**Background**

Quarries feed their crushers over a grizzly, a row of bars that holds back oversize rock. Rocks bridge the bars and stop the plant, and clearing them by hand is slow and dangerous. A maker of quarry machinery wants to sell a pedestal rock breaker boom: a fixed arm with a hydraulic hammer and its own power unit, which breaks these rocks and rakes them through.

**Goals**

- Bring the tool's tip 5.5 m from the slewing centre at floor level, with the tool upright out to 3.8 m, and 3.5 m below the floor.
- Slew through 240° under remote control, at 12°/s.
- Strike with 800 J, and rake rocks of 150 kg.
- Bear 10 kN at the tip, sideways or back along the tool.
- Let one person steer by sight from a safe place. A failed control link must not end the shift.

**Constraints**

- The feeder's wall stands 1.5 m from the slewing centre and 0.5 m high. The arm works over it.
- Foundations have twelve M24 rods on an 810 mm circle, standing 58 mm above the floor.
- Supply is 400 V, 50 Hz, three phases, for a 30 kW motor.
- The power unit stands beside the arm, within 1.8 m long, 1.0 m wide and 1.8 m high, lines to the arm apart.
- Under remote control the arm stays 0.5 m from anyone at the controls on the power unit.
- Total dry mass is at most 3.0 t.
- It works outdoors all day in dust and rain, from −10 to 35 °C.
- Electrical equipment follows IEC 60204-1, and stops follow ISO 13850.
- Volume is 60 a year, at a works cost of 40,000 euros each.
- The maker has a general heavy-machinery works with welding, machining, sheet-metal and paint shops. Foundries, forges, moulders, heat treaters and hydraulic and electrical suppliers are in reach.

The designer's answer:

**What a bridged grizzly asks of the arm**

The side load governs. With dipper and tool in line, 10 kN at the tip acts 1.46 + 1.95 = 3.41 m from the dipper's pivot, so it twists the boom's outer leg with 34 kN m. The tip can stand 5.5 m off the lower leg's axis: 55 kN m. For ring and anchors I take 10 kN upward at the full 6.2 m reach, 62 kN m. The most loaded foundation rod then sees 4 × 62 / (12 × 0.81) = 26 kN; an M24 of class 8.8 yields at 226.

**Getting over the wall and round the site**

| Choice | Option | At the brief's limits |
|---|---|---|
| Slewing | Cylinder on a crank | Must stop short of its dead centres, under 180°: fails 240° |
| | **Slewing ring and motor** | 300° between stops |
| Boom line | Straight, 3.2 m | With the tip 3.5 m down, its axis is 950 − 1465 tan 18.9° = 450 mm up at the wall: hits |
| | **Bent at a knee** | Passes over the wall |
| Boom section | Same plates, not closed | 34 kN m gives over 1,000 MPa of shear |
| | **Closed box** | 34 kN m / (2 × 190 × 166 × 10 mm³) = 54 MPa; lower leg 55 kN m / (2 × 190 × 158 × 10 mm³) = 92, of 205 at yield |
| Oil tank | Beside the motor | 0.64 + 0.40 m exceeds 1.0 m |
| | **Above the motor** | Fits, and oil runs down to the pump |

The foot pin is 950 mm up. The boom's chord is 3.2 m, the dipper 1.46 m, and the tool reaches 1.95 m beyond the dipper's nose.

**Four axes, asked and given**

| Axis | Asked | Given |
|---|---|---|
| Slew | 10 kN sideways at 6.2 m: 62 kN m | 200 cm³ motor at 150 bar: 478 N m × 24 × 35/11 = 36 kN m, 29 after losses: enough to 2.9 m |
| Boom | About 107 kN in the worst pose, estimated | 100 bore at 180 bar: 141 kN |
| Dipper | About 45 kN of pull with dipper and tool level, estimated | Rod side: 97 kN |
| Tilt | About 60 kN, estimated | 80 bore: 90 kN |

At 32 l/min the slew motor turns at 160 rpm and the turret at 12.6°/s. The pinion carries 9.1 kN m of the gearbox's 11, and 10.5 at the slew's peak. The 62 kN m loads the worst of the ring's 18 inner M16 screws with 4 × 62 / (18 × 0.51) = 27 kN. The suppliers must confirm that peak and the ring's race.

The lift rod is 56 mm. Taken as a bare rod over the full 1,995 mm it buckles at 251 kN; a 45 mm rod would buckle at 105 kN, below the cylinder's push. Where it holds pressure, the barrel is thinnest at the port relief: 25 MPa × 51.4/6.1 = 211 MPa at the holding valves' 250 bar, without the notch of the port's hole, whose fatigue has to be worked out. These valves sit directly on the base ports, so a burst hose does not drop the arm.

**Keeping the side load out of thin plate**

The boom has 10 mm webs and 12 mm flanges. A diaphragm on each side of the knee is welded on all four edges. Two 50 mm fork plates lap the box's sides and straddle the dipper, with a 25 mm plate across the box at each end of the lap.

At the dipper's pivot two bushes stand 135 mm apart. They take 34.1 / 0.135 = 253 kN each, 49 MPa on 70 × 74 mm. At the nose it is 62 MPa, and at the foot, with bushes 155 mm apart, up to 77. With the slew stalled at 1.5 m, at its peak of 33.5 kN m, pivot and nose rise to 109 and 139 MPa, so I choose case-hardened steel on hardened pins, not bronze. Wipers close the bores and every pin has a grease nipple.

At its pivot the dipper has 10 mm webs and 8 mm doublers. With 8 and 6 mm, the stalled slew would load them with up to 350 MPa, 5 short of yield. The flanges help about as much as 4 mm more plate, so the stress is 350 × (14 + 4) / (18 + 4) = 286 MPa. Thicker doublers would come too near the tube unions at the boom's end, so the webs grow inward.

**Sixty a year in cut plate**

At this volume and price, patterns for a cast boom would not pay. Cut plate also lets the thickness follow the load. The slewing ring, slew drive and hammer cell are bought. The operator steers by sight, so no joint needs an encoder.

| Pieces | Material | Process | What it asks of the shape |
|---|---|---|---|
| Pedestal, turret, boom, dipper, links, hammer housing | S355 | Laser-cut, some rolled or bent; fork and slew stop plasma-cut; welded | Ledges for fillet welds; bores finished after welding |
| Bosses, cylinder eyes | S355 | Turned from hollow bar | Stock for boring |
| Pins | 42CrMo4 | Turned, induction-hardened, ground | Welded flag that stays soft |
| Bushes | 16MnCr5 | Turned, case-hardened, ground | Shoulders in the long bosses |
| Barrels; rods | S355; C45 | Honed tube; ground and chromed bar | Port relief, so that the O-ring passes uncut |
| Pistons; glands | 11SMnPb30; cast iron | Turned | Grooves cut in one chucking |
| Shims; cushion rings | Phosphor bronze | Laser-cut; turned | Plain rings |
| Hammer's wear pads | Acetal | Laser-cut | Flat, dressed to the housing |
| Oil tubes | S235 | Bent or cut to length | One bend radius for each tube size |
| Frame, tank, roof | S235 | Sawn, laser-cut, bent, welded | Straight bends |
| Cabinet | DC01 | Laser-cut, bent | 1.5 mm sheet |

**Power, heat and stops**

The tandem pump gives 90 l/min at 180 bar, 27 kW in the oil. At a gear pump's usual 90% efficiency that fills the 30 kW motor, before line losses. The hammer needs 50 l/min at 140 bar. For hammer and slew the second pump section idles to tank. That leaves an estimated 9.6 kW of heat at most, and the cooler sheds 12 kW at 40 K, so the oil settles 32 K above the air.

A radio receiver and a socket for a cable pendant each take commands for all axes. Each boom is to come with a radio transmitter and with a pendant on 10 m of cable, enough to stand beyond the arm's reach; neither is in the model yet. Both have joysticks for the four axes, a hammer button and a two-channel stop. Hand levers on the valve bank would bypass the limit switches, and the hammer could reach a person at the cabinet. The bank therefore has none, and the pendant covers a dead radio. Emergency stops act through a safety relay, past the controller, and cut the motor and the valves' supply.

**Hoses round a turret that stops**

With 300° of slew no rotary union is needed. Supply, return and multicore lie on the floor in slack loops and rise to clips at the turret's rear. Steel tubes run along the boom's back, away from the rock, and hoses with slack cross the joints. A dog under the deck meets a stop block. Limit switches cut remote slewing 10° and 20° earlier.

**Closing the boxes, and reaching the screws later**

The boom's near knee web goes on only after both knee diaphragms are welded. The dipper's inner flange closes its box.

On site the order is stool, pedestal, ring, turret, boom, lift cylinder, dipper and its cylinder, hammer, linkage with the tilt cylinder, power unit, hoses. All ring screws go in from above. Slewing brings each inner one under one of two plugs in the deck, so all can be retightened in place. Filler, return filter and cleaning hatch lie under a hinged roof flap.

**Check against the brief**

| Target | Verdict |
|---|---|
| 5.5 m at floor level | Met: 6.1 m, tool nearly level |
| Upright tool to 3.8 m | Met: 4.3 m |
| 3.5 m below the floor | Met: 4.2 m |
| Over the 0.5 m wall | Met: at the lowest stroke end the lift cylinder is about 0.7 m up there |
| 240° under remote control, 12°/s | Angle met: 270°. Speed not shown: 12.6°/s before leakage in the motor; to be measured, and the slew section's 32 l/min raised if short |
| 800 J | Rating of the bought cell; to be tested |
| 150 kg rock | Met for a loose rock, 1.5 kN: the slew rakes with 29 / 6.2 = 4.7 kN at full reach; a jammed one to be tested |
| 10 kN at the tip | Missed sideways beyond 3.3 m: the slew's peak is 33.5 kN m, or 5.4 kN at 6.2 m. Within that, met for the box and bushes worked above; welds to be tested. Back along an upright tool, met by the lift cylinder: 10 × 4.25 / 0.41 = 104 kN of pull, of 135 held at 250 bar |
| One operator, spare control link | To be tested: by radio, and by pendant with the radio dead |
| Foundation rods | Met: twelve holes on 810 mm; ring, washer and nut take 20 + 4 + 27 = 51 of 58 mm |
| 400 V, 30 kW | Met by the motor's rating; its load with line losses has to be worked out, and the relief valves set to it |
| Power unit's size | Met: 1.58 m long, about 0.9 m wide, 1.58 m high |
| 0.5 m from a person | 0.7 m on the layout, less the overrun after the limit switch: to be worked out and measured, and the switch moved if under 0.5 m is left |
| 3.0 t | Not shown: 2,705 kg, estimated, is under a tenth below the limit; to be weighed |
| −10 to 35 °C | Oil at 67 °C by the estimated heat; this and a cold start with the 1 kW heater to be tested |
| Dust and rain | To be tested |
| IEC 60204-1, ISO 13850 | Laid out for them. The main breaker's own toggle lies behind the door, so a handle on the cabinet's right side works it and takes a padlock, as IEC 60204-1 asks; to be tested |
| 60 a year | No piece made in the works needs a mould or pattern; the shops' hours have to be worked out |
| 40,000 euros | Not costed; due before release. Cut plate, bought units and no encoders serve it |

These weak spots stay open:

- The slew is too weak for 10 kN sideways at long reach. More torque would load the arm harder at short reach. Question to the buyer: will 5.4 kN at full reach do? If not, drive, brake, the ring's teeth and the arm must be sized for 62 kN m, at more weight and cost.
- Stalling the slew against the tool at 1.5 m gives 33.5 / 1.5 = 22 kN. The dipper's doubler may then see up to an estimated 286 MPa against a yield of 355. This is misuse, but it will happen: the welds' notches have to be worked in, and the webs thickened if they fail.
- Fully curled in, the tool can strike the boom, the lift cylinder or the pedestal. The operator must keep it clear. A burst lift cylinder would drop the boom, so the dipper's cylinder must extend less. This is missed: how much, and what reach that costs close in, has to be worked out.
- Without hand levers, a failed controller or valve driver board stops the arm until it is replaced. So does a torn multicore: it lies on the floor, and radio and pendant both depend on it. It needs a guard, and the buyer must say whether spares on site will do.
- The hammer's sole and claws are plain S355 and will wear. A harder steel must be chosen.

Not yet in the model that follows, and all due before its release:

- shorter curl
- radio transmitter and pendant
- multicore's guard
- harder steel for the hammer's sole and claws
- the buyer's word on side force and on spares

design.py (build123d, millimetres) builds the pieces and their assembly, and ends with product, the parts list, where each made piece names the folder of its shop programs. Part 1 of 6:

FILE: design.py
"""Pedestal rock breaker boom on a slewing ring, with its hammer and its electro-hydraulic power unit."""
import math
from collections import namedtuple

from build123d import *


# ---------------------------------------------------------------- foundation stool and pedestal
PLATE = 25  # flanges, deck, cheeks and lugs
EDGE_BREAK = 0.5  # cut edges that stay open are ground off at 45 degrees before welding and painting (thin sheet: a fifth of it; small plates are tumbled); they are drawn square
FOOT_RING = (860, 560, 20)  # outside, inside, thickness
ANCHORS, ANCHOR_R, ANCHOR_UP, STOOL_TURN = 12, 405, 58, 15  # M24 anchors
DRUM_D, DRUM_T = 620, 12
STOOL_DRUM_H, PEDESTAL_DRUM_H = 95, 111
DRAIN_NOTCH = (6, 20)  # in the stool's drum: degrees wide, high
FLANGE_D, FLANGE_ID, FLANGE_BOLT_R = 760, 560, 352
GUSSET_T, GUSSET_FOOT, GUSSET_TOP = 12, 110, 65
SEAT_D, SEAT_ID, FACING = 640, 450, 2  # the slewing ring's seat; it and the deck are faced after welding
STOOL_FLANGE_Z = FOOT_RING[2] + STOOL_DRUM_H
BASE_FLANGE_Z = STOOL_FLANGE_Z + PLATE
SEAT_Z = BASE_FLANGE_Z + PLATE + PEDESTAL_DRUM_H
STOP_WAY, STOP_ANGLE, STOP_H, STOP_R = -60, 20, 50, 360  # the stop block: a sector with radial faces, under the ring's seat
SLEW_RANGE = (-191, 109)  # at either stop the hammer's head, 320 wide, clears the power unit's roof; for another site the pedestal is turned on its stool
LIMIT_LEADS = (-10, 20)  # the dog covers a limit switch this far before each stop; the second leaves 0.7 m between the hammer and a person at the cabinet
LIMIT_WAYS = [STOP_WAY - math.copysign(STOP_ANGLE / 2, lead) - lead for lead in LIMIT_LEADS]
LIMIT_SWITCH, LIMIT_Z, LIMIT_PAD_T, LIMIT_SCREWS, LIMIT_GRIP, LIMIT_LEAD_WAY = (30, 52, 14), SEAT_Z - 40, 8, [(-8, -12), (8, -12)], 9, 0
DOG_R, DOG_H, DOG_T = 337, 180, 20
DOG_START, DOG_ANGLE = STOP_WAY + STOP_ANGLE / 2 - SLEW_RANGE[0], 360 - STOP_ANGLE - (SLEW_RANGE[1] - SLEW_RANGE[0])

# ---------------------------------------------------------------- slewing ring and drive
RING_Z, RING_H, RING_STEP = SEAT_Z + PLATE - FACING, 100, 10
RING_OD, RACE_R, RACE_Z, BALL_D, BALLS = 666, 285, 70, 25, 48
RING_PILOT, RING_PLAY = 4, 0.2  # the outer ring's ground rim sits in a recess that is milled with the drive's seat: that fixes the backlash
RING_BOLTS, INNER_BOLT_R, OUTER_BOLT_R = 18, 255, 313
RING_SCREW_L, RING_GRIP, RING_WASHER = 110, 82, (17, 30, 3)  # all go in from above, and clamp five diameters
PLUG, PLUGS = (30, 1.5, 12), [(0, -INNER_BOLT_R), (0, INNER_BOLT_R)]  # DIN 908; slewing brings each inner screw under one of them
RING_NIPPLE_WAY, GEAR_NIPPLE_AT = 10, (60, -207)
MODULE, RING_TEETH, PINION_TEETH, SHIFT, BACKLASH = 12, 35, 11, 0.5, 0.5  # 138 kN at rated torque on 97 of face: 400 MPa at the root, 1160 on the flank
PINION_ADDENDUM, PINION_SHAFT = 0.9, 100
DRIVE_X = MODULE * (RING_TEETH - PINION_TEETH) / 2
DRIVE_RATIO, DRIVE_SPIGOT, DRIVE_BOLTS, DRIVE_BOLT_R = 24, 180, 12, 114
GEARBOX_D, GEARBOX_GRIP, GEARBOX_TOP_D = 260, 160, 200  # the output stage, which the screws pass through, and the input stage
GEARBOX_H, BRAKE_H, SLEW_MOTOR_H = 250, 80, 170
SLEW_SCREWS = [(x, y) for x in (-50, 50) for y in (-50, 50)]

# ---------------------------------------------------------------- turret; outlines are (x, height above the floor, corner radius)
DECK_Z = RING_Z + RING_STEP + RING_H - RING_PILOT
DECK_TOP = DECK_Z + PLATE
DECK_R, DECK_TAIL, DECK_TAIL_HALF = 365, 400, 120
SKIRT_T, SKIRT_H = 8, 65
CHEEK_Y, BACK_X, BACK_T, BACK_HALF, SHELF_Z = 140, 310, 15, 180, 960
ARCH = (125, 300, 40)  # in the back plate, over the ring's screws: half width, height, corner radius
SUPPLY_D, MULTICORE_D, P_CLIP_W, P_CLIP_T = 34, 12, 20, 2
P_CLIPS = [(SUPPLY_D, -165, 620), (SUPPLY_D, 165, 620), (MULTICORE_D, -140, 530)]  # line, and y and height of the screw in the back plate
WINDOW = (-80, 150, 650, 50)  # left, right, top, corner radius
CHEEK = [(-325, DECK_TOP), (WINDOW[0], DECK_TOP), (WINDOW[0], WINDOW[2], WINDOW[3]), (WINDOW[1], WINDOW[2], WINDOW[3]), (WINDOW[1], DECK_TOP),
         (BACK_X, DECK_TOP), (BACK_X, 985, 20), (190, 1105, 40), (-105, 1105, 90), (-295, 650, 150), (-325, 490, 60)]
CHEEK_EYE, CHEEK_EYE_D = (175, 1055), 36  # lifting hole
RIB_X, RIB_T, RIB_H, RIB_FOOT, RIB_TOP = -135, 20, 485, 110, 30
FRONT_X, FRONT_T, FRONT_H = -200, 20, 270  # cross plate behind the lift lugs
SHELF_L, SHELF_T, SHELF_GUSSET, SHELF_GUSSET_Y = 310, 12, 150, 50
BANK_X, BANK_L, BANK_HALF, BANK_H = 480, 160, 160, 100  # valve bank: middle, length, half width, height
BANK_PITCH, BANK_PORT, BANK_FEED_Y = 50, 30, 120  # sections, A and B ports, P and T underneath
BANK_BOLTS = [(x, y) for x in (-100, 100) for y in (-145, 145)]
JUNCTION_AT, JUNCTION, JUNCTION_LID = (85, 835), (150, 130, 70), 15
JUNCTION_WAYS, CONTROL_GLAND = [(25, -28), (25, 28), (-25, -28), (-25, 28)], (22, 1.5)  # glands in the cheek behind the box: the multicore's, then three for three leads each
LEAD_D, COIL_L, COIL_PLUG = 6, 65, (16, 20)  # each coil has a lead of its own, 2 x 0.75, with a keyed plug: square and long
JUNCTION_SCREWS = [(x, y) for x in (-62, 62) for y in (-52, 52)]

# ---------------------------------------------------------------- pins, bushes and seals
MAIN_PIN, PIN = 70, 55  # for 10 kN sideways at the tool
PIN_PLAY, BUSH_PRESS, BUSH_CLOSES, BUSH_SHOULDER = 0.08, 0.09, 0.08, 3  # a bush's bore is ground large by what it closes in the press
# The bushes are case-hardened steel. With 10 kN sideways at the tool they bear 49 MPa at the dipper's pivot and 62 at its nose; with the slew stalled at 1.5 m, 109 and 139.
MAIN_BUSH, BUSH, SHORT_BUSH = (MAIN_PIN, 80, 80, 6), (PIN, 65, 60, 6), (PIN, 65, 40, 14)  # bore, outside, length, grease groove
SQUEEZE, LIP = 0.16, 0.5  # seals are drawn free: how much higher than their grooves, and how far a wiper's lips stand out
WIPER_ROOM, WIPER_T, SHIM_T, SIDE_PLAY = 5, 4, 2, 0.5  # a welded fork's width is taken up by shims 1 to 3 thick; the middle one is drawn
EYE_D, EYE_W, EYE_FLAT = 110, 70, 47
LUG_Y = EYE_W / 2 + SHIM_T + SIDE_PLAY  # inner face of every cylinder lug
FORK_Y, FORK_T = 115, 50  # inner face of the boom's fork
LINK_Y, LINK_T = 90, 20  # inner face of the side links and the hammer's ears
PIVOT_BOSS_L, BOSS_L = [2 * (y - SHIM_T - SIDE_PLAY) for y in (FORK_Y, LINK_Y)]
CHEEK_BOSS_D, CHEEK_BOSS_L = 120, 40
FOOT_BOSS_L = 2 * (CHEEK_Y + PLATE - CHEEK_BOSS_L - SHIM_T - SIDE_PLAY)
FLAG_T, FLAG_R, FLAG_TIP_R, FLAG_ARM, FLAG_SEAT = 12, 42, 18, 80, 40
GREASE_CROSS_D, CLIP_T, CLIP_GROOVE, CLIP_PLAY = 5, 2, (52, 2.15), 0.2  # DIN 471 circlips on the link pins
Pin = namedtuple("Pin", "d half nose near far")  # half the width of its fork; its end beyond that; the cross holes that each end's nipple feeds
FOOT_BUSH_Y, PIVOT_BUSH_Y = [(length - MAIN_BUSH[2]) / 2 - WIPER_ROOM for length in (FOOT_BOSS_L, PIVOT_BOSS_L)]
FOOT_PIN = Pin(MAIN_PIN, CHEEK_Y + PLATE, 5, (FOOT_BUSH_Y,), (-FOOT_BUSH_Y,))
PIVOT_PIN = Pin(MAIN_PIN, FORK_Y + FORK_T, 5, (PIVOT_BUSH_Y,), (-PIVOT_BUSH_Y,))
LINK_PIN = Pin(PIN, LINK_Y + LINK_T, 12, (55.5,), (-55.5, -3))
RAM_PIN = Pin(PIN, LUG_Y + PLATE, 5, (0,), ())

# ---------------------------------------------------------------- boom, about its foot pin
FOOT = (-35, 950)
LIFT_BASE = (-355, 600)
BOOM_TIP, LIFT_EYE, CROWD_BASE = (-2100, 2415), (-350, 1610), (-625, 2285)
BOOM_HALF, BOOM_WEB_Y, BOOM_FLANGE_T, BOOM_WEB_T = FORK_Y, 90, 12, 10
FOOT_BOSS_D = 146
BACK_KNEE, BACK_KNEE_R, BACK_RISE = 2035, 408, 12
BELLY_KINK, BELLY_KNEE, BELLY_KNEE_R, BELLY_RISE = 300, (-290, 1735), 160, 20
WEB_SEAM_X, FORK_SEAM_X, FORK_R = -590, -1710, 95
FORK_PROUD, FORK_HEEL_R, FORK_CREST_R = 10, 60, 150  # the fork's plates lie on the box's sides, and stand past back and belly for the fillet weld
PACKER_Y, PACKER_X = BOOM_WEB_Y + BOOM_WEB_T, FORK_SEAM_X + 15  # a packer fills the room between web and fork
BELLY_END_X = -1905  # the whole box runs on between the fork's plates, as near to the dipper as it allows
SADDLE_UP = 30  # the webs end on the boss this far above its axis
FOOT_DOUBLER_T = 8
DIAPHRAGM_T, DIAPHRAGM_Z, DIAPHRAGM_X = 8, 1450, -720  # one each side of the knee, welded on all four edges
WEB_SEAM_Z = DIAPHRAGM_Z + 130  # the knee web closes the box after both diaphragms are welded; its butt seams are ground flush
FORK_DIAPHRAGM_X, END_PLATE_X, END_PLATE_T = FORK_SEAM_X + 10, -1875, 25  # a plate at each end of the lap keeps the box square when the fork twists it
LUG_R = 60
LIFTING_EYE_ANGLE, LIFTING_EYE_UP, LIFTING_EYE_R, LIFTING_EYE_T = 27, 90, 38, 20  # its hole stands above the tubes, with room for a shackle
LAMP_LUG_AT, LAMP_LUG_WAY, LAMP_LUG = (-290, 1995), 120, (40, 40, 8)  # on the near web: wide, high, thick
TUBE_D, TUBE_WALL, TUBE_R, TUBE_UP = 18, 2, 40, 35
CLAMP_PITCH, CLAMP_L, CLAMP_W, CLAMP_H, CLAMP_GAP, PAD_T = 29, 53, 30, 15, 0.3, 20  # DIN 3015-3 twin clamp
SIDE_CLAMP_Y, MID_CLAMP_Y = 110, -45
LEG_PADS, ARM_PADS = (370, 820, 1545), (-915, -1490, -1770)  # heights on the lower leg, x on the outer leg; one more sits on the knee
HAMMER_TUBE_START, TUBE_START, TUBE_STUB = 475, 230, 80
TUBE_END_X, CROWD_TUBE_END = -2070, 110  # the crowd tubes end this far past the knee's clamp
TUBE_STAGGER, TUBE_SPLAY, SPLAY_L = 60, 30, 90  # neighbours end apart, to leave room for the spanner

# ---------------------------------------------------------------- dipper, about its pivot, nose straight down
DIPPER_L, DIPPER_LEAN = 1460, 11.5
CROWD_EYE, TILT_BASE, CRANK_PIVOT = (-230, 370), (-355, 10), (0, -1195)
DIPPER_HALF, DIPPER_FLANGE_T, DIPPER_WEB_Y, DIPPER_WEB_T = 75, 10, 57, 10
PIVOT_BOSS_D, NOSE_BOSS_D, LINK_BOSS_D = 115, 100, 90
DIPPER_SHOULDER, DIPPER_CROWN, DIPPER_HEEL, DIPPER_BEND_R = (65, 55), (-162, 282), (-295, 270), 30
DIPPER_DOUBLER_T, DIPPER_DIAPHRAGM_Y = 8, -150  # the doublers pass the tilt tubes' unions; the diaphragm is welded on all four edges, the last through the holes for the pivot boss
NOSE_PLATE_R, NOSE_PLATE_L, NOSE_PLATE_T, NOSE_FISHTAIL = 68, 400, 10, (-22, -1060, 45)  # they wrap the nose boss: 82 MPa with 10 kN sideways at the tool
TAIL_R, TAIL_CORNER = 55, (-362, 245, 20)
WHIP_TUBE = [(-25, -435), (-105, -435), (-105, -610), (-55, -660)]
WHIP_CLAMP_Y = -525

# ---------------------------------------------------------------- tilt linkage, bracket and hammer
CRANK_L, LINK_L, LINK_END_R = 345, 315, 50
LINK_PLATE_Y, LINK_PLATE_W, LINK_WEB = 50, 70, (85, 240, 12)  # web: from, to, thickness
EAR_PINS, EAR_H, EAR_R, HAMMER_LEAN = 240, 140, 60, 5
HEAD_L, HEAD_W, HEAD_T = 380, 320, 20  # the bracket's plate and the housing's flange
HEAD_BOLTS = [(x, y) for x in (-160, -55, 55, 160) for y in (-137, 137)]
EAR_RIB_X, EAR_RIB = 108, (45, 70, 10)
CASE_HALF, CASE_T, CASE_L = 105, 12, 1005
CASE_IN = CASE_HALF - CASE_T
BULGE, BULGE_Z, FLARE, FLARE_Z = 50, (-610, -680), 60, -210
SOLE, SOLE_HOLE = (250, 240), 112
CLAW, CLAW_Y = (45, 120, 20), 45
PORT_Z, PORT_Y, PORT_WINDOW = -335, 30, (130, 80)
GAS_WINDOW, HOSE_WINDOW = ((25, -120), (105, 125, 25)), ((110, -345), (45, 120, 20))  # in the sides: middle; wide, high, corner radius
SIDE_HOLE_AT, BACK_HOLE_AT, CASE_HOLE = (55, -885), (-40, -785), 20  # dust falls out through them
COVER_Z, COVER, COVER_T, COVER_WINDOW = -180, 150, 6, 100  # on the back, over the main valve's cap
COVER_SCREWS = [(x, y) for x in (-62, 62) for y in (-62, 62)]
CELL, TOP_BUFFER_H, BOTTOM_BUFFER_H, BUFFER_PRELOAD = 170, 45, 30, 5  # the power cell and its mounting
CELL_SPLITS = (-TOP_BUFFER_H, -200, -580, BOTTOM_BUFFER_H - CASE_L)  # back head, cylinder, front head
SIDE_ROD_AT, SIDE_ROD_D, VALVE_X, VALVE_BOX = 62, 20, 108, (138, 110, -560, CELL_SPLITS[1])
TOOL_D, TOOL_TOP, TOOL_TIP, TOOL_FLOAT = 68, -720, -1810, 30
TOOL_NECK_D, THRUST_Z = 56, -735  # the tool's shoulder bears on a lip in the shank bush
RETAINER_AT, RETAINER_D, SPRING_PIN_Y, DRIFT_HOLE, TOOL_NIPPLE_AT = (-40, -850), 30, -75, 16, (0, -810)
STRIKER = (70, 78, 63)  # lower shank, lands and upper shank of the hammer's piston

# ---------------------------------------------------------------- cylinders; lengths are from the base pin
Ram = namedtuple("Ram", "name bore rod outside stroke closed head flare seal collar ways crossing")  # ways: of its base port, feed tube and head port; crossing: where the tube steps over
LIFT = Ram("Lift", 100, 56, 115, 660, 1335, 1080, 110, (15, 10), 0, (80, 150, 80), (690, 690))
CROWD = Ram("Crowd", 100, 56, 115, 660, 1180, 1020, 100, (15, 10), 10, (65, 65, 65), None)
TILT = Ram("Tilt", 80, 45, 95, 480, 1030, 825, 85, (10, 7), 0, (0, 0, 70), (260, 370))
NECK_D, CAP_RIM, CAP_SPIGOT, BASE_PORT_AT, HEAD_PORT_AT = 64, 45, 12, 22, 73  # the base port is in the cap's rim
EYE_BEVEL, BARREL_BEVEL = 10, 6  # weld preparations
GLAND_COLLAR, GLAND_THREAD, GLAND_IN, GLAND_PITCH = 25, 26, 116, 2
GLAND_O_RING_Z, GLAND_SEAL_Z = (-49, -95), -5  # an O-ring on each side of the head port
GLAND_GROOVE, BACK_UP_T = (10, 4.2), 1.7  # wide and deep: each O-ring lies between two back-up rings, ISO 3601-2 and -4
GLAND_WIPER_Z, WIPER_GROOVE, WIPER_MOUTH, ROD_WIPER_H = 18, (8, 5), 5.5, 8  # ISO 6195 type A housing: groove and mouth over the rod's diameter; the lip stands out of the gland
PORT_GROOVE, PORT_RELIEF, RELIEF_RAMP, OIL_WAY_D = 6, 22, 4, 11  # the groove round the gland; the bore is relieved at the port, so that the O-ring passes uncut
# At each end a hub of the piston enters a floating bronze ring. The ring seats, and the oil leaves along a tapered flat on the hub, which halves the speed under full push.
# On the way back the ring lifts off its seat, and the oil goes round it and through four holes to the whole piston.
CUSHION_L, CUSHION_WALL, CUSHION_GAP = 30, 5, 0.1  # the hub
THROTTLE_DEEP, THROTTLE_W, THROTTLE_END = (0.65, 0.25), 16, 1  # its flat: depth at tip and root, width, and end before the piston's face
CUSHION_RING, CUSHION_FLOAT, CUSHION_SEAT = (5, 8.5), 0.5, 13  # the ring's wall and length, its radial float, its seat under the face of cap or gland
SNAP_RING, SNAP_GROOVE = (4, 1), (2.8, 4, 1)  # wide and thick; its groove: from and to under that face, deep
NOSE_GAP, BYPASS_D, BYPASS_AT, BYPASS_WAYS = 1, 6, 8, (45, 135, 225, 315)
PISTON_L, ROD_TAP, BAND_W, BAND_T, PISTON_SEAL = 50, 48, 12, 1.5, (8, 7)
PISTON_WASHER, SCREW_SINK, ROD_GROOVE = (21, 44, 8), 29, (12, 16, 2.4)  # 180 kN of preload on the washer is 155 MPa; the O-ring's groove: from, to, depth
COLLAR_L, COLLAR_WINDOW = 130, 50
PORT_D, PORT_H, PORT_SPIGOT = 34, 24, 20
G12, G12_PITCH, G12_L = 21, 1.814, 14  # G 1/2, ISO 228
BANJO_H, FEED_D, FEED_WALL, FEED_R, SOCKET = 30, 12, 1.5, 30, 15
HOLD_VALVE_L, HOLD_VALVE_W, BANJO_L = 85, 44, 45
HOLD_VALVE_PORTS = [(38, -1), (60, 1)]  # place and side: to its own port, and to the feed tube
LIFT_FEED_OUT, LIFT_FEED_Z = 125, 300  # the lift's valve lies across the barrel's far side, away from rock and tool; its tube comes round to the front
FEED_CLIPS, FEED_CLIP_T = {LIFT: 480, CROWD: 560}, 0.8
FITTING_L, ELBOW_H, UNION_L = 70, BANJO_H / 2, 60

# ---------------------------------------------------------------- power unit: x across, y from the cabinet's end, z up
UNIT_AT, UNIT_TURN = (1390, -1800), -21
FRAME_W, FRAME_L, FRAME_H, POST, RAIL_H, BOX_WALL, BOX_R = 670, 1250, 1240, 80, 60, 4, 8
POST_X, MID_RAIL_Z = (FRAME_W - POST) / 2, 630
BEAM_T, BEAM_HOLE_X = 20, 159  # feet of an IEC 200L motor
MOTOR_FACE_Y, MOTOR_FEET, MOTOR_AXIS_H, MOUNT_H = 490, (133, 438), 200, 40  # IEC 200L B35
MOTOR_FOOT_T, MOUNT_TAP, THICK_WASHER = 25, 17, (13, 30, 6)  # DIN 7349 washers span the holes in its feet
MOTOR_Z = RAIL_H + MOUNT_H + MOTOR_AXIS_H
BELL_L, BELL_BOLT_R, PUMP_BOLT_X = 190, 175, 73  # SAE B two-bolt pump flange
PUMP_L, PUMP_HALF, BLOCK, BLOCK_AT, BLOCK_TAIL = 195, 56, (150, 100, 85), (-22, 110), 60  # the tandem pump, and the valve block on its side
BLOCK_SCREWS = [(x, y) for x in (-62, 62) for y in (-28, 28)]
COOLER_FEET_Y, COOLER_CORE, COOLER_FAN = (975, 1115), (490, 100, 470), 400
TANK_W, TANK_Y, TANK_H, TANK_T, LID_T, HATCH_T = 640, (110, 900), 424, 3, 8, 6  # 165 litres of oil at the sight glass
TANK_Z = MID_RAIL_Z + RAIL_H
TANK_BOSS_D, TANK_BOSS_SEAT, TANK_BOSS_H, G112, G112_PITCH = 66, 58, 22, 47.8, 2.309  # G 1 1/2, ISO 228
SUCTION_AT, DRAIN_AT, RELIEF_AT, BREATHER_AT, SWITCH_AT = (-190, 410), (200, 200), (150, 370), (-170, 600), (-130, 180)  # the strainer comes out downward, beside the bell housing
SIGHT_AT, HEATER_AT = (400, 340), (700, 80)  # y and height on the tank's left wall
HATCH_AT, HATCH_D, HATCH_HOLE, HATCH_BOLT_R, HATCH_BOLTS, GASKET_T = (-110, 385), 280, 210, 122, 6, 2
RETURN_AT, RETURN_HOLE, RETURN_BOLT_R, BAFFLE_Y = (-140, 750), 104, 70, 560
FILTER_AT, FILTER_BOLT_Y = (850, 1010), 30  # y and height of the pressure filter's screws
RIDGE_Z, ROOF_PITCH, ROOF_HALF, ROOF_Y, ROOF_T, ROOF_DRIP = 1500, 30, 430, (-305, FRAME_L), 2, 22
GABLE_T, ROOF_LUG, LUG_CORNER, ROOF_SLOT = 8, (100, 80), 15, (68, 14)
PURLIN_AT, PURLIN, PURLIN_SCREWS = 330, (40, 1520, 8), (-680, 0, 680)
FLAP_Y, FLAP_AT, FLAP_GAP = 30, 98, 2  # the left slope opens over filler, filter and hatch: its front seam, and its hinge's place down the slope
FLAP_HINGE, FLAP_LOCK_AT, KEEPER_L = (8, 25, 1100), 288, 60  # knuckle, leaf and length; the lock's place down the slope
CABINET, CABINET_D, CABINET_Z, SHEET_T, SHEET_R = 700, 270, 560, 1.5, 2
CABINET_RIM, DOOR_D, DOOR_GAP = 25, 20, 2
DOOR_FRAME, DOOR_BAR, DOOR_SEAL_H = 686, 15, 8  # the seal is drawn free, and closes to 5.5
CABINET_STUD_Z, SPACER_L, PANEL, PANEL_T = (-280, 220), 20, (640, 620), 2.5
CONTROLS = {"lamp": [(-210, 250), (-70, 250), (-140, 110), (-70, 110)], "selector": [(-140, 180)], "stop": [(-210, 110)], "button": [(-185, 35), (-95, 35)]}
CONTROL_HOLE = 22.5  # IEC 60947-5-1
LOCKS, LOCK_D, LOCK_FLAT, HINGE_Z, HINGE_D = [(300, 220), (300, -220)], 22, 20, 230, 12
LOCK_GRIP = DOOR_D + DOOR_GAP + SHEET_T
POWER_GLANDS, CONTROL_GLANDS, BEACON_AT = [(300, -200), (120, -130), (120, -200)], [(-100, -130), (10, -70), (65, -70), (-220, -130), (-40, -130)], (0, -235)
PENDANT_AT, LIMIT_GLAND_AT = (-220, -70), (170, -65)
ANTENNA_AT, EARTH_STUDS, DOOR_STUD_AT, RIVET_NUT = (-290, -80), [(215, -110), (-270, -200)], (-270, -150), (11, 17)
DIN_RAILS, DIN_SCREW_IN = [(0, 190, 540), (0, -10, 540), (110, -205, 220)], 15  # EN 60715 top-hat rails: middle and length; their screws from the ends
BREAKER_DRIVE = (38, 8, 12)  # in the main breaker's right side, for its handle: height above the mounting plate, square, depth
BOARD, BOARD_AT, BOARD_UP = (190, 100, 1.6), (-130, -200), 10
BOARD_HOLES = [(x, y) for x in (-90, 0, 90) for y in (-45, 45)]
BOARD_CHANNELS, BOARD_TERMINAL_Y, BOARD_SUPPLY = [side * (12 + 16 * k) for side in (-1, 1) for k in range(5)], 43, (-89, -12)


# ================================================================ geometry
def polar(r, angle, centre=(0, 0)):
    return centre[0] + r * math.cos(math.radians(angle)), centre[1] + r * math.sin(math.radians(angle))


def circle_of(r, count, start=0, centre=(0, 0)):
    return [polar(r, start + 360 * k / count, centre) for k in range(count)]


def heading(a, b):
    return math.degrees(math.atan2(b[1] - a[1], b[0] - a[0]))


def turn_at(a, b, c):
    """Degrees that a path turns to the left at b."""
    return (heading(b, c) - heading(a, b) + 180) % 360 - 180


def radius_of(point):
    return point[2] if len(point) > 2 else 0


def joined(arcs):
    """A face from (start, middle, end) arcs, with straight lines between them."""
    edges = []
    for (a, m, b), (c, _, _) in zip(arcs, arcs[1:] + arcs[:1]):
        if math.dist(a, b) > 1e-6:
            edges.append(Edge.make_three_point_arc(a, m, b))
        if math.dist(b, c) > 1e-6:
            edges.append(Edge.make_line(b, c))
    face = Face(Wire(edges))
    return face if face.normal_at().Z > 0 else -face


def outline(points):
    """A polygon of (x, y) or (x, y, corner radius)."""
    arcs = []
    for a, b, c in zip(points[-1:] + points[:-1], points, points[1:] + points[:1]):
        turn, r, way = turn_at(a, b, c), radius_of(b), heading(a, b)
        reach, side = r * math.tan(math.radians(abs(turn) / 2)), math.copysign(90, turn)
        start = polar(-reach, way, b)
        arcs.append((start, polar(r, way - side + turn / 2, polar(r, way + side, start)), polar(reach, way + turn, b)))
    return joined(arcs)


def belt(circles):
    """The outline drawn anticlockwise round circles (x, y, r); a negative r is hollow."""
    ways = [heading(a, b) - math.degrees(math.asin((radius_of(b) - radius_of(a)) / math.dist(a[:2], b[:2]))) for a, b in zip(circles, circles[1:] + circles[:1])]
    arcs = []
    for c, came, goes in zip(circles, ways[-1:] + ways[:-1], ways):
        r = radius_of(c)
        turn = (goes - came) % 360 if r >= 0 else -((came - goes) % 360)
        arcs.append(tuple(polar(r, came - 90 + f * turn, c) for f in (0, 0.5, 1)))
    return joined(arcs)


def beside(path, t):
    """An open path, moved t to its left."""
    moved = [polar(t, heading(*path[:2]) + 90, path[0])]
    for a, b, c in zip(path, path[1:], path[2:]):
        turn = turn_at(a, b, c)
        moved.append((*polar(t / math.cos(math.radians(turn / 2)), heading(a, b) + 90 + turn / 2, b), radius_of(b) and radius_of(b) - math.copysign(1, turn) * t))
    return moved + [polar(t, heading(*path[-2:]) + 90, path[-1])]


def band(path, t):
    """The section of a bent plate that lies to the left of a path."""
    return outline(path + beside(path, t)[::-1])


def half_section(points):
    """(radius, z) points, to be revolved about Z."""
    return Plane.XZ * outline(points)


def sleeve(bore, outside, z0, z1, edge=0, lead=0):
    """Half section of a ring, with chamfers outside (edge) and inside (lead)."""
    r, big = bore / 2, outside / 2
    points = [(r + lead, z0), (big - edge, z0), (big, z0 + edge), (big, z1 - edge), (big - edge, z1), (r + lead, z1), (r, z1 - lead), (r, z0 + lead)]
    return half_section(list(dict.fromkeys(points)))


def rectangle(x0, y0, x1, y1, r=0):
    return outline([(x0, y0, r), (x1, y0, r), (x1, y1, r), (x0, y1, r)])


def centred(w, h, r=0):
    return rectangle(-w / 2, -h / 2, w / 2, h / 2, r)


def disc(d, at=(0, 0)):
    return Face(Wire.make_circle(d / 2, Plane((*at, 0))))


def hexagon(flats):
    return outline(circle_of(flats / math.sqrt(3), 6))


def gear(teeth, root_r, tip_r, thinner):
    """Involute teeth at 20 degrees, one of them on +x."""
    pressure = math.radians(20)
    base = MODULE * teeth / 2 * math.cos(pressure)
    at_base = (math.pi / 2 + 2 * SHIFT * math.tan(pressure) - thinner / MODULE) / teeth + math.tan(pressure) - pressure
    half = lambda r: math.degrees(at_base - math.tan(a := math.acos(min(base / r, 1))) + a)
    low = max(base, root_r)
    radii, edges = [low + (tip_r - low) * (k / 5) ** 1.5 for k in range(6)], []
    for k in range(teeth):
        a = 360 * k / teeth
        up, down = [polar(r, a - half(r)) for r in radii], [polar(r, a + half(r)) for r in radii[::-1]]
        feet = polar(root_r, a - half(low)), polar(root_r, a + half(low))
        edges += [Edge.make_spline([Vector(p) for p in up]), Edge.make_three_point_arc(up[-1], polar(tip_r, a), down[0]), Edge.make_spline([Vector(p) for p in down]),
                  Edge.make_three_point_arc(feet[1], polar(root_r, a + 180 / teeth), polar(root_r, a + 360 / teeth - half(low)))]
        if root_r < base:
            edges += [Edge.make_line(feet[0], up[0]), Edge.make_line(down[-1], feet[1])]
    return Face(Wire(edges))


def drill(points, d):
    """Through holes along Z in the part that is being built."""
    with Locations(*[(*p, 1500) for p in points]):
        Hole(d / 2, 3000)


def pocket(start, way, d, depth, point=False, mode=Mode.SUBTRACT):
    """A blind hole in the part that is being built; point: it ends in a 118 degree cone."""
    r = d / 2
    tool = Solid.revolve(half_section([(0, 0), (r, 0), (r, depth), (0, depth + point * r / math.tan(math.radians(59)))]), 360, Axis.Z)
    add(Plane(start, z_dir=way) * tool, mode=mode)


def stub(start, way, d, length):
    """A round boss on the part that is being built."""
    pocket(start, way, d, length, mode=Mode.ADD)


def tapped(start, way, d, pitch, thread, depth):
    """A blind tapped hole: the thread at its major diameter, then the tapping drill's end."""
    pocket(start, way, d - pitch, depth, point=True)
    pocket(start, way, d, thread)


def raised(face, z):
    return Pos(0, 0, z) * face


# ---------------------------------------------------------------- lines worked out from the sizes
def back_at(x):
    """Height of the webs' upper edge on the boom's outer leg."""
    return BACK_KNEE + (FOOT_BOSS_D / 2 - x) * math.tan(math.radians(BACK_RISE))


def belly_at(x):
    return BELLY_KNEE[1] + (BELLY_KNEE[0] - x) * math.tan(math.radians(BELLY_RISE))


def boom_back(end_x, start=0):
    """The webs' outer edge, from the outer leg down to the foot."""
    return [(end_x, back_at(end_x)), (FOOT_BOSS_D / 2, BACK_KNEE, BACK_KNEE_R), (FOOT_BOSS_D / 2, start)]


def boom_belly(end_x, start=0):
    """The webs' inner edge, from the foot up to the outer leg."""
    return [(-FOOT_BOSS_D / 2, start), (-FOOT_BOSS_D / 2, BELLY_KINK, 50), (*BELLY_KNEE, BELLY_KNEE_R), (end_x, belly_at(end_x))]


def outer_leg_depth(x):
    """The room between back and belly, square to the back."""
    return (back_at(x) - belly_at(x)) * math.cos(math.radians(BELLY_RISE)) / math.cos(math.radians(BELLY_RISE - BACK_RISE))


def outer_leg_side(x):
    """The side of the box, from an upright seam to the end plate."""
    top = polar(END_PLATE_T, -BACK_RISE, (END_PLATE_X, back_at(END_PLATE_X)))
    return outline([(x, belly_at(x)), (x, back_at(x)), top, polar(outer_leg_depth(top[0]), 270 - BACK_RISE, top)])


def boom_envelope():
    return outline(beside(boom_back(END_PLATE_X), BOOM_FLANGE_T) + beside(boom_belly(BELLY_END_X), BOOM_FLANGE_T))


def narrow(start, way, length, half):
    """Narrows the flange that is being built, over a length from a point of its path."""
    for side in (-1, 1):
        extrude(Pos(*start, side * half) * Rot(0, 0, way) * rectangle(0, -30, length, 30), side * 50, mode=Mode.SUBTRACT)


def nose_tangent(point, side):
    """Where a line from a point touches the dipper's nose boss."""
    nose = (0, -DIPPER_L)
    return polar(NOSE_BOSS_D / 2, heading(nose, point) - side * math.degrees(math.acos(NOSE_BOSS_D / 2 / math.dist(nose, point))), nose)


DIPPER_INNER = [DIPPER_HEEL, (*DIPPER_CROWN, DIPPER_BEND_R), (*DIPPER_SHOULDER, DIPPER_BEND_R), nose_tangent(DIPPER_SHOULDER, 1)]
DIPPER_OUTER = [nose_tangent(DIPPER_HEEL, -1), DIPPER_HEEL]
DECK_TANGENT = heading((0, 0), (DECK_TAIL, DECK_TAIL_HALF)) + math.degrees(math.acos(DECK_R / math.hypot(DECK_TAIL, DECK_TAIL_HALF)))
SKIRT_QUARTER = (360 - 2 * DECK_TANGENT) / 4
SKIRT = [(DECK_TAIL, DECK_TAIL_HALF), *[(*polar(DECK_R / math.cos(math.radians(SKIRT_QUARTER / 2)), DECK_TANGENT + (k + 0.5) * SKIRT_QUARTER), DECK_R) for k in range(4)], (DECK_TAIL, -DECK_TAIL_HALF)]
CASE_BACK = [(CASE_IN + BULGE, -HEAD_T), (CASE_IN + BULGE, BULGE_Z[0], 36), (CASE_IN, BULGE_Z[1], 48), (CASE_IN, -CASE_L)]
EAVE_Z = RIDGE_Z - ROOF_HALF * math.tan(math.radians(ROOF_PITCH))
ROOF = [(-ROOF_HALF, EAVE_Z - ROOF_DRIP), (-ROOF_HALF, EAVE_Z, 3), (0, RIDGE_Z, 3), (ROOF_HALF, EAVE_Z, 3), (ROOF_HALF, EAVE_Z - ROOF_DRIP)]
ROOF_L, TANK_L = ROOF_Y[1] - ROOF_Y[0], TANK_Y[1] - TANK_Y[0]
GABLE_Y = (POST / 2, FRAME_L - POST / 2)


def channel(width, depth, r):
    """The outer face of a U that opens toward +y; r is its outer corner radius."""
    return [(-width / 2, depth), (-width / 2, 0, r), (width / 2, 0, r), (width / 2, depth)]


TANK_SHELL = channel(TANK_W, TANK_H, 2 * TANK_T + 1)
CABINET_SHELL = channel(CABINET, CABINET_D - SHEET_T, SHEET_R + SHEET_T)
DOOR_SECTION = channel(CABINET, DOOR_D, SHEET_R + SHEET_T)

# The direction in which each pin's flag points, in its fork's own coordinates.
FLAG_WAY = {"foot": 100, "lift base": -90, "lift rod": 120, "pivot": 50, "crowd base": -20, "crowd rod": -150, "tilt base": 80}


def flag_hole(name, at):
    return polar(FLAG_ARM, FLAG_WAY[name], at)


# ================================================================ foundation stool and pedestal
INNER_RING_HOLES, OUTER_RING_HOLES = circle_of(INNER_BOLT_R, RING_BOLTS), circle_of(OUTER_BOLT_R, RING_BOLTS)


def make_foot_ring():
    with BuildPart() as ring:
        extrude(disc(FOOT_RING[0]) - disc(FOOT_RING[1]), FOOT_RING[2])
        drill(circle_of(ANCHOR_R, ANCHORS), 26)
    return ring.part


def make_drum(height, notch=None):
    with BuildPart() as drum:
        extrude(disc(DRUM_D) - disc(DRUM_D - 2 * DRUM_T), height)
        if notch:
            wide, high = notch
            revolve(Rot(0, 0, 180 - wide / 2) * sleeve(DRUM_D / 2, 2 * DRUM_D, 0, high), Axis.Z, wide, mode=Mode.SUBTRACT)
    return drum.part


def make_base_flange():
    with BuildPart() as flange:
        extrude(disc(FLANGE_D) - disc(FLANGE_ID), PLATE)
        drill(circle_of(FLANGE_BOLT_R, ANCHORS), 22)
    return flange.part


def make_gusset():
    with BuildPart() as gusset:
        extrude(outline([(0, 15), (15, 0), (GUSSET_FOOT, 0), (GUSSET_FOOT, 15), (GUSSET_TOP, STOOL_DRUM_H), (15, STOOL_DRUM_H), (0, STOOL_DRUM_H - 15)]), GUSSET_T)
    return gusset.part


def make_ring_seat():
    with BuildPart() as seat:
        extrude(disc(SEAT_D) - disc(SEAT_ID), PLATE - FACING)
        drill(INNER_RING_HOLES, 16)
    return seat.part


def make_slew_stop():
    with BuildPart() as stop:
        revolve(Rot(0, 0, -STOP_ANGLE / 2) * sleeve(DRUM_D, 2 * STOP_R, 0, STOP_H), Axis.Z, STOP_ANGLE)
    return stop.part


def make_limit_pad():
    with BuildPart() as pad:
        extrude(centred(*LIMIT_SWITCH[:2], 3), LIMIT_PAD_T)
        drill(LIMIT_SCREWS, 4)
    return pad.part


def make_limit_switch():
    with BuildPart() as switch:
        extrude(centred(*LIMIT_SWITCH[:2], 3), LIMIT_SWITCH[2])
        with Locations(*[(*p, LIMIT_SWITCH[2]) for p in LIMIT_SCREWS]):
            CounterBoreHole(2.25, 4, LIMIT_SWITCH[2] - LIMIT_GRIP)
    return switch.part


# ================================================================ slewing ring and drive (bought)
RING_NIPPLE_OUT = Vector(polar(1, RING_NIPPLE_WAY))
RING_NIPPLE_AT = (*polar(RING_OD / 2, RING_NIPPLE_WAY), RACE_Z)
OUTER_THREAD_L = RING_H - (RING_GRIP - RING_WASHER[2] - PLATE + RING_PILOT)


def raceway():
    return Solid.make_torus(RACE_R, BALL_D / 2 + 0.1, Plane((0, 0, RACE_Z)))


def make_slewing_ring_inner():
    pitch_r = MODULE * RING_TEETH / 2
    with BuildPart() as ring:
        extrude(disc(2 * RACE_R - 6) - gear(RING_TEETH, pitch_r + MODULE * (SHIFT - 1), pitch_r + MODULE * (SHIFT + 1.25), -BACKLASH / 2), RING_H)
        add(raceway(), mode=Mode.SUBTRACT)
        with Locations(*[(*p, RING_H) for p in INNER_RING_HOLES]):
            CounterBoreHole(8.75, 13, RING_H - RING_GRIP)
    return ring.part


def make_slewing_ring_outer():
    with BuildPart() as ring:
        revolve(sleeve(2 * RACE_R + 6, RING_OD, RING_STEP, RING_STEP + RING_H, 1), Axis.Z)
        add(raceway(), mode=Mode.SUBTRACT)
        with Locations(*[(*p, RING_STEP + RING_H) for p in OUTER_RING_HOLES]):
            CounterBoreHole(8, 8.75, RING_H - OUTER_THREAD_L)
        pocket(RING_NIPPLE_AT, -RING_NIPPLE_OUT, 10, 9)
        pocket(RING_NIPPLE_AT, -RING_NIPPLE_OUT, 5, RING_OD / 2 - RACE_R)
    return ring.part


def make_slewing_ring_balls():
    with BuildPart() as balls:
        revolve(sleeve(2 * RACE_R - 3, 2 * RACE_R + 3, RACE_Z - 16, RACE_Z + 16), Axis.Z)  # cage
        with Locations((0, 0, RACE_Z)):
            with PolarLocations(RACE_R, BALLS):
                Sphere(BALL_D / 2, rotation=(0, 90, 0))
    return balls.part


def make_slewing_ring_seal():
    with BuildPart() as seal:
        revolve(sleeve(2 * RACE_R - 5.8, 2 * RACE_R + 6, 0, 5), Axis.Z)
    return seal.part


BRAKE_PORT_WAY, BRAKE_PORT_R, BRAKE_PORT_Z, SLEW_PORT_Y = -120, GEARBOX_D / 2 + 3, 135, 25
SLEW_MOTOR_TOP = GEARBOX_H + BRAKE_H + SLEW_MOTOR_H


def make_slew_gearbox():
    spigot, big, top, shaft, way = DRIVE_SPIGOT / 2, GEARBOX_D / 2, GEARBOX_TOP_D / 2, PINION_SHAFT / 2 + 0.1, (*polar(1, BRAKE_PORT_WAY), 0)
    with BuildPart() as case:
        revolve(half_section([(shaft, -24), (spigot - 1, -24), (spigot - 0.05, -23), (spigot - 0.05, 0), (big, 0), (big, GEARBOX_GRIP), (top, GEARBOX_GRIP), (top, GEARBOX_H - 8), (top - 8, GEARBOX_H),
                              (16.1, GEARBOX_H), (16.1, GEARBOX_H - 20), (62, GEARBOX_H - 20), (62, 150), (98, 150), (98, 90), (shaft, 90)]), Axis.Z)
        stub((*polar(big - 10, BRAKE_PORT_WAY), BRAKE_PORT_Z), way, 36, BRAKE_PORT_R - big + 10)
        drill(circle_of(DRIVE_BOLT_R, DRIVE_BOLTS, 180 / DRIVE_BOLTS), 17.5)
        pocket((*polar(BRAKE_PORT_R, BRAKE_PORT_WAY), BRAKE_PORT_Z), -Vector(way), G12, G12_L + 2)
        for x, y in SLEW_SCREWS:
            pocket((x, y, GEARBOX_H), (0, 0, -1), 12, 24)
    return case.part


def make_slew_brake():
    with BuildPart() as brake:
        revolve(sleeve(32.2, 170, GEARBOX_H, GEARBOX_H + BRAKE_H, 4), Axis.Z)
        drill(SLEW_SCREWS, 12.5)
    return brake.part


def make_slew_motor():
    foot = GEARBOX_H + BRAKE_H
    with BuildPart() as motor:
        extrude(raised(centred(126, 126, 13), foot), 20)
        drill(SLEW_SCREWS, 12.5)
        stub((0, 0, foot), (0, 0, 1), 100, SLEW_MOTOR_H - 50)
        extrude(raised(centred(90, 104, 8), SLEW_MOTOR_TOP - 50), 50)  # dual counterbalance valve
        pocket((0, 0, foot), (0, 0, 1), 32.2, 100.2)
        for y in (-SLEW_PORT_Y, SLEW_PORT_Y):
            pocket((0, y, SLEW_MOTOR_TOP), (0, 0, -1), G12, G12_L + 2)
    return motor.part


def make_slew_motor_shaft():
    with BuildPart() as shaft:
        stub((0, 0, 190.5), (0, 0, 1), 32, GEARBOX_H + BRAKE_H + 100 - 190.5)
        stub((0, 0, 190.5), (0, 0, 1), 60, 39)  # first stage
    return shaft.part


def make_slew_pinion():
    pitch_r, low = MODULE * PINION_TEETH / 2, RING_Z + 3 - DECK_TOP
    with BuildPart() as pinion:
        extrude(raised(gear(PINION_TEETH, pitch_r + MODULE * (SHIFT - 1.25), pitch_r + MODULE * (SHIFT + PINION_ADDENDUM), BACKLASH / 2), low), RING_H)
        stub((0, 0, low), (0, 0, 1), PINION_SHAFT, 150 - low)
        stub((0, 0, 90.2), (0, 0, 1), 190, 59.6)  # planet carriers
        stub((0, 0, 120), (0, 0, 1), 120, 70)
    return pinion.part


# ================================================================ turret
RING_RECESS_D = RING_OD + RING_PLAY
DECK_DRIVE_HOLES = circle_of(DRIVE_BOLT_R, DRIVE_BOLTS, 180 / DRIVE_BOLTS, (DRIVE_X, 0))
JUNCTION_HOLES = [(JUNCTION_AT[0] + x, JUNCTION_AT[1] + y) for x, y in JUNCTION_SCREWS]


def make_deck():
    with BuildPart() as deck:
        extrude(belt([(0, 0, DECK_R), (DECK_TAIL, -DECK_TAIL_HALF), (DECK_TAIL, DECK_TAIL_HALF)]), PLATE)
        revolve(sleeve(2 * RACE_R, RING_RECESS_D, 0, RING_PILOT), Axis.Z, mode=Mode.SUBTRACT)
        drill([(DRIVE_X, 0)], DRIVE_SPIGOT)
        drill(DECK_DRIVE_HOLES, 16)
        drill(OUTER_RING_HOLES, 17.5)
        drill(PLUGS, PLUG[0])
        drill([GEAR_NIPPLE_AT], 10)
    return deck.part


def make_screw_plug():
    d, _, length = PLUG
    with BuildPart() as plug:
        revolve(half_section([(0, -length), (d / 2 - 1, -length), (d / 2, 1 - length), (d / 2, 0), (d / 2 + 3, 0), (d / 2 + 3, 4), (0, 4)]), Axis.Z)
        extrude(raised(hexagon(17), 4), -8, mode=Mode.SUBTRACT)
    return plug.part


def make_skirt():
    with BuildPart() as skirt:
        extrude(band(SKIRT, SKIRT_T), SKIRT_H / 2, both=True)
    return skirt.part


def make_skirt_end():
    with BuildPart() as end:
        extrude(centred(2 * (DECK_TAIL_HALF - SKIRT_T + 1), SKIRT_H), SKIRT_T)
        drill([(DECK_TAIL * math.tan(math.radians(RING_NIPPLE_WAY)), 0)], 36)  # for the grease gun
    return end.part


def make_slew_dog():
    with BuildPart() as dog:
        revolve(sleeve(2 * DOG_R, 2 * (DOG_R + DOG_T), 0, DOG_H), Axis.Z, DOG_ANGLE)
    return dog.part


def make_cheek():
    with BuildPart() as cheek:
        extrude(outline(CHEEK), PLATE)
        drill([FOOT], CHEEK_BOSS_D + 0.4)
        drill([CHEEK_EYE], CHEEK_EYE_D)
        drill([flag_hole("foot", FOOT)], 12)
        drill(JUNCTION_HOLES, 6)
        drill([(JUNCTION_AT[0] + x, JUNCTION_AT[1] + y) for x, y in JUNCTION_WAYS], CONTROL_GLAND[0])
    return cheek.part


def make_boss(bore, outside, length):
    with BuildPart() as boss:
        revolve(sleeve(bore, outside, -length / 2, length / 2, 1, 1.5), Axis.Z)
    return boss.part


def make_long_boss(bush, outside, length):
    """Each of its two bushes is pressed against a shoulder."""
    with BuildPart() as boss:
        add(make_boss(bush[1], outside, length))
        inside = length / 2 - WIPER_ROOM - bush[2]
        revolve(sleeve(bush[1] - 2 * BUSH_SHOULDER, bush[1], -inside, inside), Axis.Z)
    return boss.part


def make_cheek_rib():
    with BuildPart() as rib:
        extrude(outline([(0, 20), (20, 0), (RIB_FOOT, 0), (RIB_FOOT, 25), (RIB_TOP, RIB_H, 10), (0, RIB_H)]), RIB_T)
    return rib.part


def make_front_plate():
    with BuildPart() as plate:
        extrude(rectangle(-CHEEK_Y, 0, CHEEK_Y, FRONT_H), FRONT_T)
    return plate.part


def make_back_plate():
    with BuildPart() as plate:
        extrude(rectangle(-BACK_HALF, 0, BACK_HALF, SHELF_Z - DECK_TOP), BACK_T)
        extrude(rectangle(-ARCH[0], -ARCH[1], *ARCH), BACK_T, mode=Mode.SUBTRACT)
        drill([(y, z - DECK_TOP) for _, y, z in P_CLIPS], 8)
    return plate.part

def p_clip_eye(d):
    """The middle of a P-clip's eye, from its screw."""
    return d / 2 + 14, 0, d / 2 + P_CLIP_T


def make_p_clip(d):
    x, _, z = p_clip_eye(d)
    with BuildPart() as clip:
        extrude(Plane.XZ * (disc(d + 2 * P_CLIP_T, (x, z)) + rectangle(-10, 0, x, P_CLIP_T) - disc(d, (x, z))), P_CLIP_W / 2, both=True)
        drill([(0, 0)], 8.4)
    return clip.part


def make_lift_foot_lug():
    with BuildPart() as lug:
        extrude(belt([(FRONT_X, DECK_TOP), (FRONT_X, LIFT_BASE[1] + 40), (*LIFT_BASE, LUG_R), (LIFT_BASE[0], DECK_TOP)]), PLATE)
        drill([LIFT_BASE], PIN)
        drill([flag_hole("lift base", LIFT_BASE)], 12)
    return lug.part


def make_shelf():
    with BuildPart() as shelf:
        x0, x1 = BACK_X - BANK_X, BACK_X + SHELF_L - BANK_X
        extrude(outline([(x0, -BACK_HALF), (x1, -BACK_HALF, 25), (x1, BACK_HALF, 25), (x0, BACK_HALF)]), SHELF_T)
        drill([(-BANK_PORT, y) for y in (-BANK_FEED_Y, BANK_FEED_Y)], 60)
        drill(BANK_BOLTS, 10)
    return shelf.part


def make_shelf_gusset():
    with BuildPart() as gusset:
        extrude(outline([(0, -15), (0, -SHELF_GUSSET), (15, -SHELF_GUSSET), (SHELF_GUSSET, -15), (SHELF_GUSSET, 0), (15, 0)]), SHELF_T)
    return gusset.part


BANK_PORTS = {"hammer P": (BANK_PORT, -2 * BANK_PITCH), "hammer T": (BANK_PORT, 2.8 * BANK_PITCH),
              **{f"{name} {port}": (x, k * BANK_PITCH) for name, k in (("crowd", -1), ("tilt", 0), ("lift", 1), ("slew", 2)) for port, x in (("A", -BANK_PORT), ("B", BANK_PORT))}}
BANK_BRAKE_PORT = (20, -BANK_HALF, 55)
BANK_COILS = [(k * BANK_PITCH, z) for k in range(-2, 3) for z in (30, 72)][1:]  # the hammer's section has one


def make_valve_bank():
    with BuildPart() as bank:
        extrude(centred(BANK_L, 2 * BANK_HALF, 4), BANK_H)
        with Locations(*[(0, (k + 0.5) * BANK_PITCH, BANK_H) for k in range(-3, 3)]):
            Box(BANK_L, 1.5, 4, mode=Mode.SUBTRACT)  # joints between the sections
        with Locations(*[(0, y, 6) for y in (-145, 145)]):
            Box(BANK_L + 70, 30, 12)  # feet
        drill(BANK_BOLTS, 11)
        for y, z in BANK_COILS:
            stub((-BANK_L / 2, y, z), (-1, 0, 0), 38, COIL_L)  # proportional coil
            extrude(Plane((-BANK_L / 2 - COIL_L, y, z), z_dir=(-1, 0, 0)) * centred(COIL_PLUG[0], COIL_PLUG[0], 3), COIL_PLUG[1])
        for y, _ in BANK_COILS[::2]:
            with Locations((BANK_L / 2 + 25, y, 55)):
                Box(50, 40, 70)  # spring cap
        for x, y in BANK_PORTS.values():
            pocket((x, y, BANK_H), (0, 0, -1), G12, G12_L + 2)
        pocket(BANK_BRAKE_PORT, (0, 1, 0), G12, G12_L + 2)
        for y in (-BANK_FEED_Y, BANK_FEED_Y):
            stub((-BANK_PORT, y, 0), (0, 0, -1), 42, FITTING_L)  # P and T hose tails
    return bank.part


def make_junction_box():
    w, h, depth = JUNCTION
    with BuildPart() as box:
        extrude(centred(w, h, 8), depth)
        chamfer(box.edges().group_by(Axis.Z)[-1], 3)
        extrude(raised(centred(w - 50, h - 8, 4), 4), depth - 8, mode=Mode.SUBTRACT)
        extrude(raised(centred(w + 2, h + 2) - centred(w - 2, h - 2, 7), depth - JUNCTION_LID), 1, mode=Mode.SUBTRACT)  # the lid's seam
        for x, y in JUNCTION_WAYS:
            pocket((x, y, 0), (0, 0, 1), CONTROL_GLAND[0], 5)
        with Locations(*[(x, y, depth) for x, y in JUNCTION_SCREWS]):
            CounterBoreHole(3.3, 6, depth - 10)
    return box.part


def make_junction_gasket():
    with BuildPart() as gasket:
        extrude(centred(*JUNCTION[:2], 8), GASKET_T)
        drill(JUNCTION_WAYS, CONTROL_GLAND[0])
        drill(JUNCTION_SCREWS, 6.6)
    return gasket.part


# ================================================================ pins, bushes and seals
CLIP_SEAT = (-LINK_PIN.half - CLIP_PLAY - CLIP_GROOVE[1], -LINK_PIN.half - CLIP_PLAY)


def grease_depth(pin, side):
    """From the pin's end to just past the last cross hole that it feeds."""
    return pin.half + FLAG_T - min(pin.near) + 4 if side > 0 else pin.half + pin.nose + max(pin.far) + 4


def make_pin(pin):
    r, seat, top, tip = (pin.d - PIN_PLAY) / 2, FLAG_SEAT / 2 - 0.1, pin.half + FLAG_T, -pin.half - pin.nose
    with BuildPart() as part:
        revolve(half_section([(0, tip), (r - 2, tip), (r, tip + 4), (r, pin.half), (seat, pin.half), (seat, top - 3), (seat - 3, top), (0, top)]), Axis.Z)
        if pin is LINK_PIN:
            revolve(sleeve(CLIP_GROOVE[0], pin.d, *CLIP_SEAT), Axis.Z, mode=Mode.SUBTRACT)
        tapped((0, 0, top), (0, 0, -1), 10, 1, 9, grease_depth(pin, 1))
        if pin.far:
            tapped((0, 0, tip), (0, 0, 1), 10, 1, 9, grease_depth(pin, -1))
        for z in pin.near + pin.far:
            pocket((0, 0, z), (0, 1, 0), GREASE_CROSS_D, pin.d)
    return part.part


def make_circlip():
    r = CLIP_GROOVE[0] / 2
    with BuildPart() as clip:
        extrude(disc(2 * r + 8.2, (0, 1)) + rectangle(-8, -r - 6.5, 8, 0, 1) - disc(2 * r) - rectangle(-3, -2 * r, 3, 0), CLIP_T)
        drill([(x, -r - 3.5) for x in (-5.5, 5.5)], 2.5)
    return clip.part


def make_pin_flag():
    with BuildPart() as flag:
        extrude(belt([(0, 0, FLAG_R), (FLAG_ARM, 0, FLAG_TIP_R)]), FLAG_T)
        drill([(0, 0)], FLAG_SEAT)
        drill([(FLAG_ARM, 0)], 13.5)
    return flag.part


def make_bush(bore, outside, length, groove):
    with BuildPart() as bush:
        revolve(sleeve(bore + BUSH_CLOSES, outside + BUSH_PRESS, -length / 2, length / 2, 1, 0.5), Axis.Z)
        Cylinder(bore / 2 + 1, groove, mode=Mode.SUBTRACT)
    return bush.part


def make_shim(pin_d):
    with BuildPart() as shim:
        extrude(disc(pin_d + 30) - disc(pin_d + 0.6), SHIM_T)
    return shim.part


def make_wiper(bore, outside, height=WIPER_T):
    r, big = bore / 2, outside / 2
    with BuildPart() as wiper:
        revolve(half_section([(r + 1, 0), (big, 0), (big + LIP, height), (big - 1.2, height), (big - 1.6, height / 2), (r + 0.8, height), (r - LIP, height), (r, height - 1)]), Axis.Z)
    return wiper.part


def make_grease_nipple():
    with BuildPart() as nipple:
        revolve(half_section([(1, -5.5), (5, -5.5), (5, 0), (2.9, 0), (2.9, 5), (2.3, 6.5), (3.25, 8.5), (2, 10.5), (1, 10.5)]), Axis.Z)
        extrude(hexagon(11) - disc(2), 3)
    return nipple.part


# ================================================================ boom
WEB_SEAM = Plane((0, WEB_SEAM_Z, 0), z_dir=(0, 1, 0))


def lower_leg_side():
    """The side of the box, from the foot boss round the knee to the upright seam."""
    return outline(boom_back(WEB_SEAM_X, SADDLE_UP) + boom_belly(WEB_SEAM_X, SADDLE_UP)) - disc(FOOT_BOSS_D)


def make_boom_leg_web():
    with BuildPart() as web:
        extrude(lower_leg_side(), BOOM_WEB_T)
        split(bisect_by=WEB_SEAM, keep=Keep.BOTTOM)
    return web.part


def make_boom_knee_web():
    with BuildPart() as web:
        extrude(lower_leg_side(), BOOM_WEB_T)
        split(bisect_by=WEB_SEAM, keep=Keep.TOP)
    return web.part


def make_boom_outer_web():
    with BuildPart() as web:
        extrude(outer_leg_side(WEB_SEAM_X), BOOM_WEB_T)
    return web.part


def make_boom_back():
    with BuildPart() as plate:
        extrude(band(boom_back(END_PLATE_X), BOOM_FLANGE_T), BOOM_HALF, both=True)
    return plate.part


def make_boom_belly():
    with BuildPart() as plate:
        extrude(band(boom_belly(BELLY_END_X), BOOM_FLANGE_T), BOOM_HALF, both=True)
    return plate.part


def make_foot_doubler():
    half = FOOT_BOSS_D / 2 - 15
    with BuildPart() as doubler:
        extrude(outline([(-half, SADDLE_UP), (half, SADDLE_UP), (half, 380, 15), (0, 340, 30), (-half - 12, 470, 10), (-half, BELLY_KINK)]) - disc(FOOT_BOSS_D), FOOT_DOUBLER_T)
    return doubler.part


def make_fork_packer():
    with BuildPart() as packer:
        extrude(outer_leg_side(PACKER_X), FORK_Y - PACKER_Y)
    return packer.part
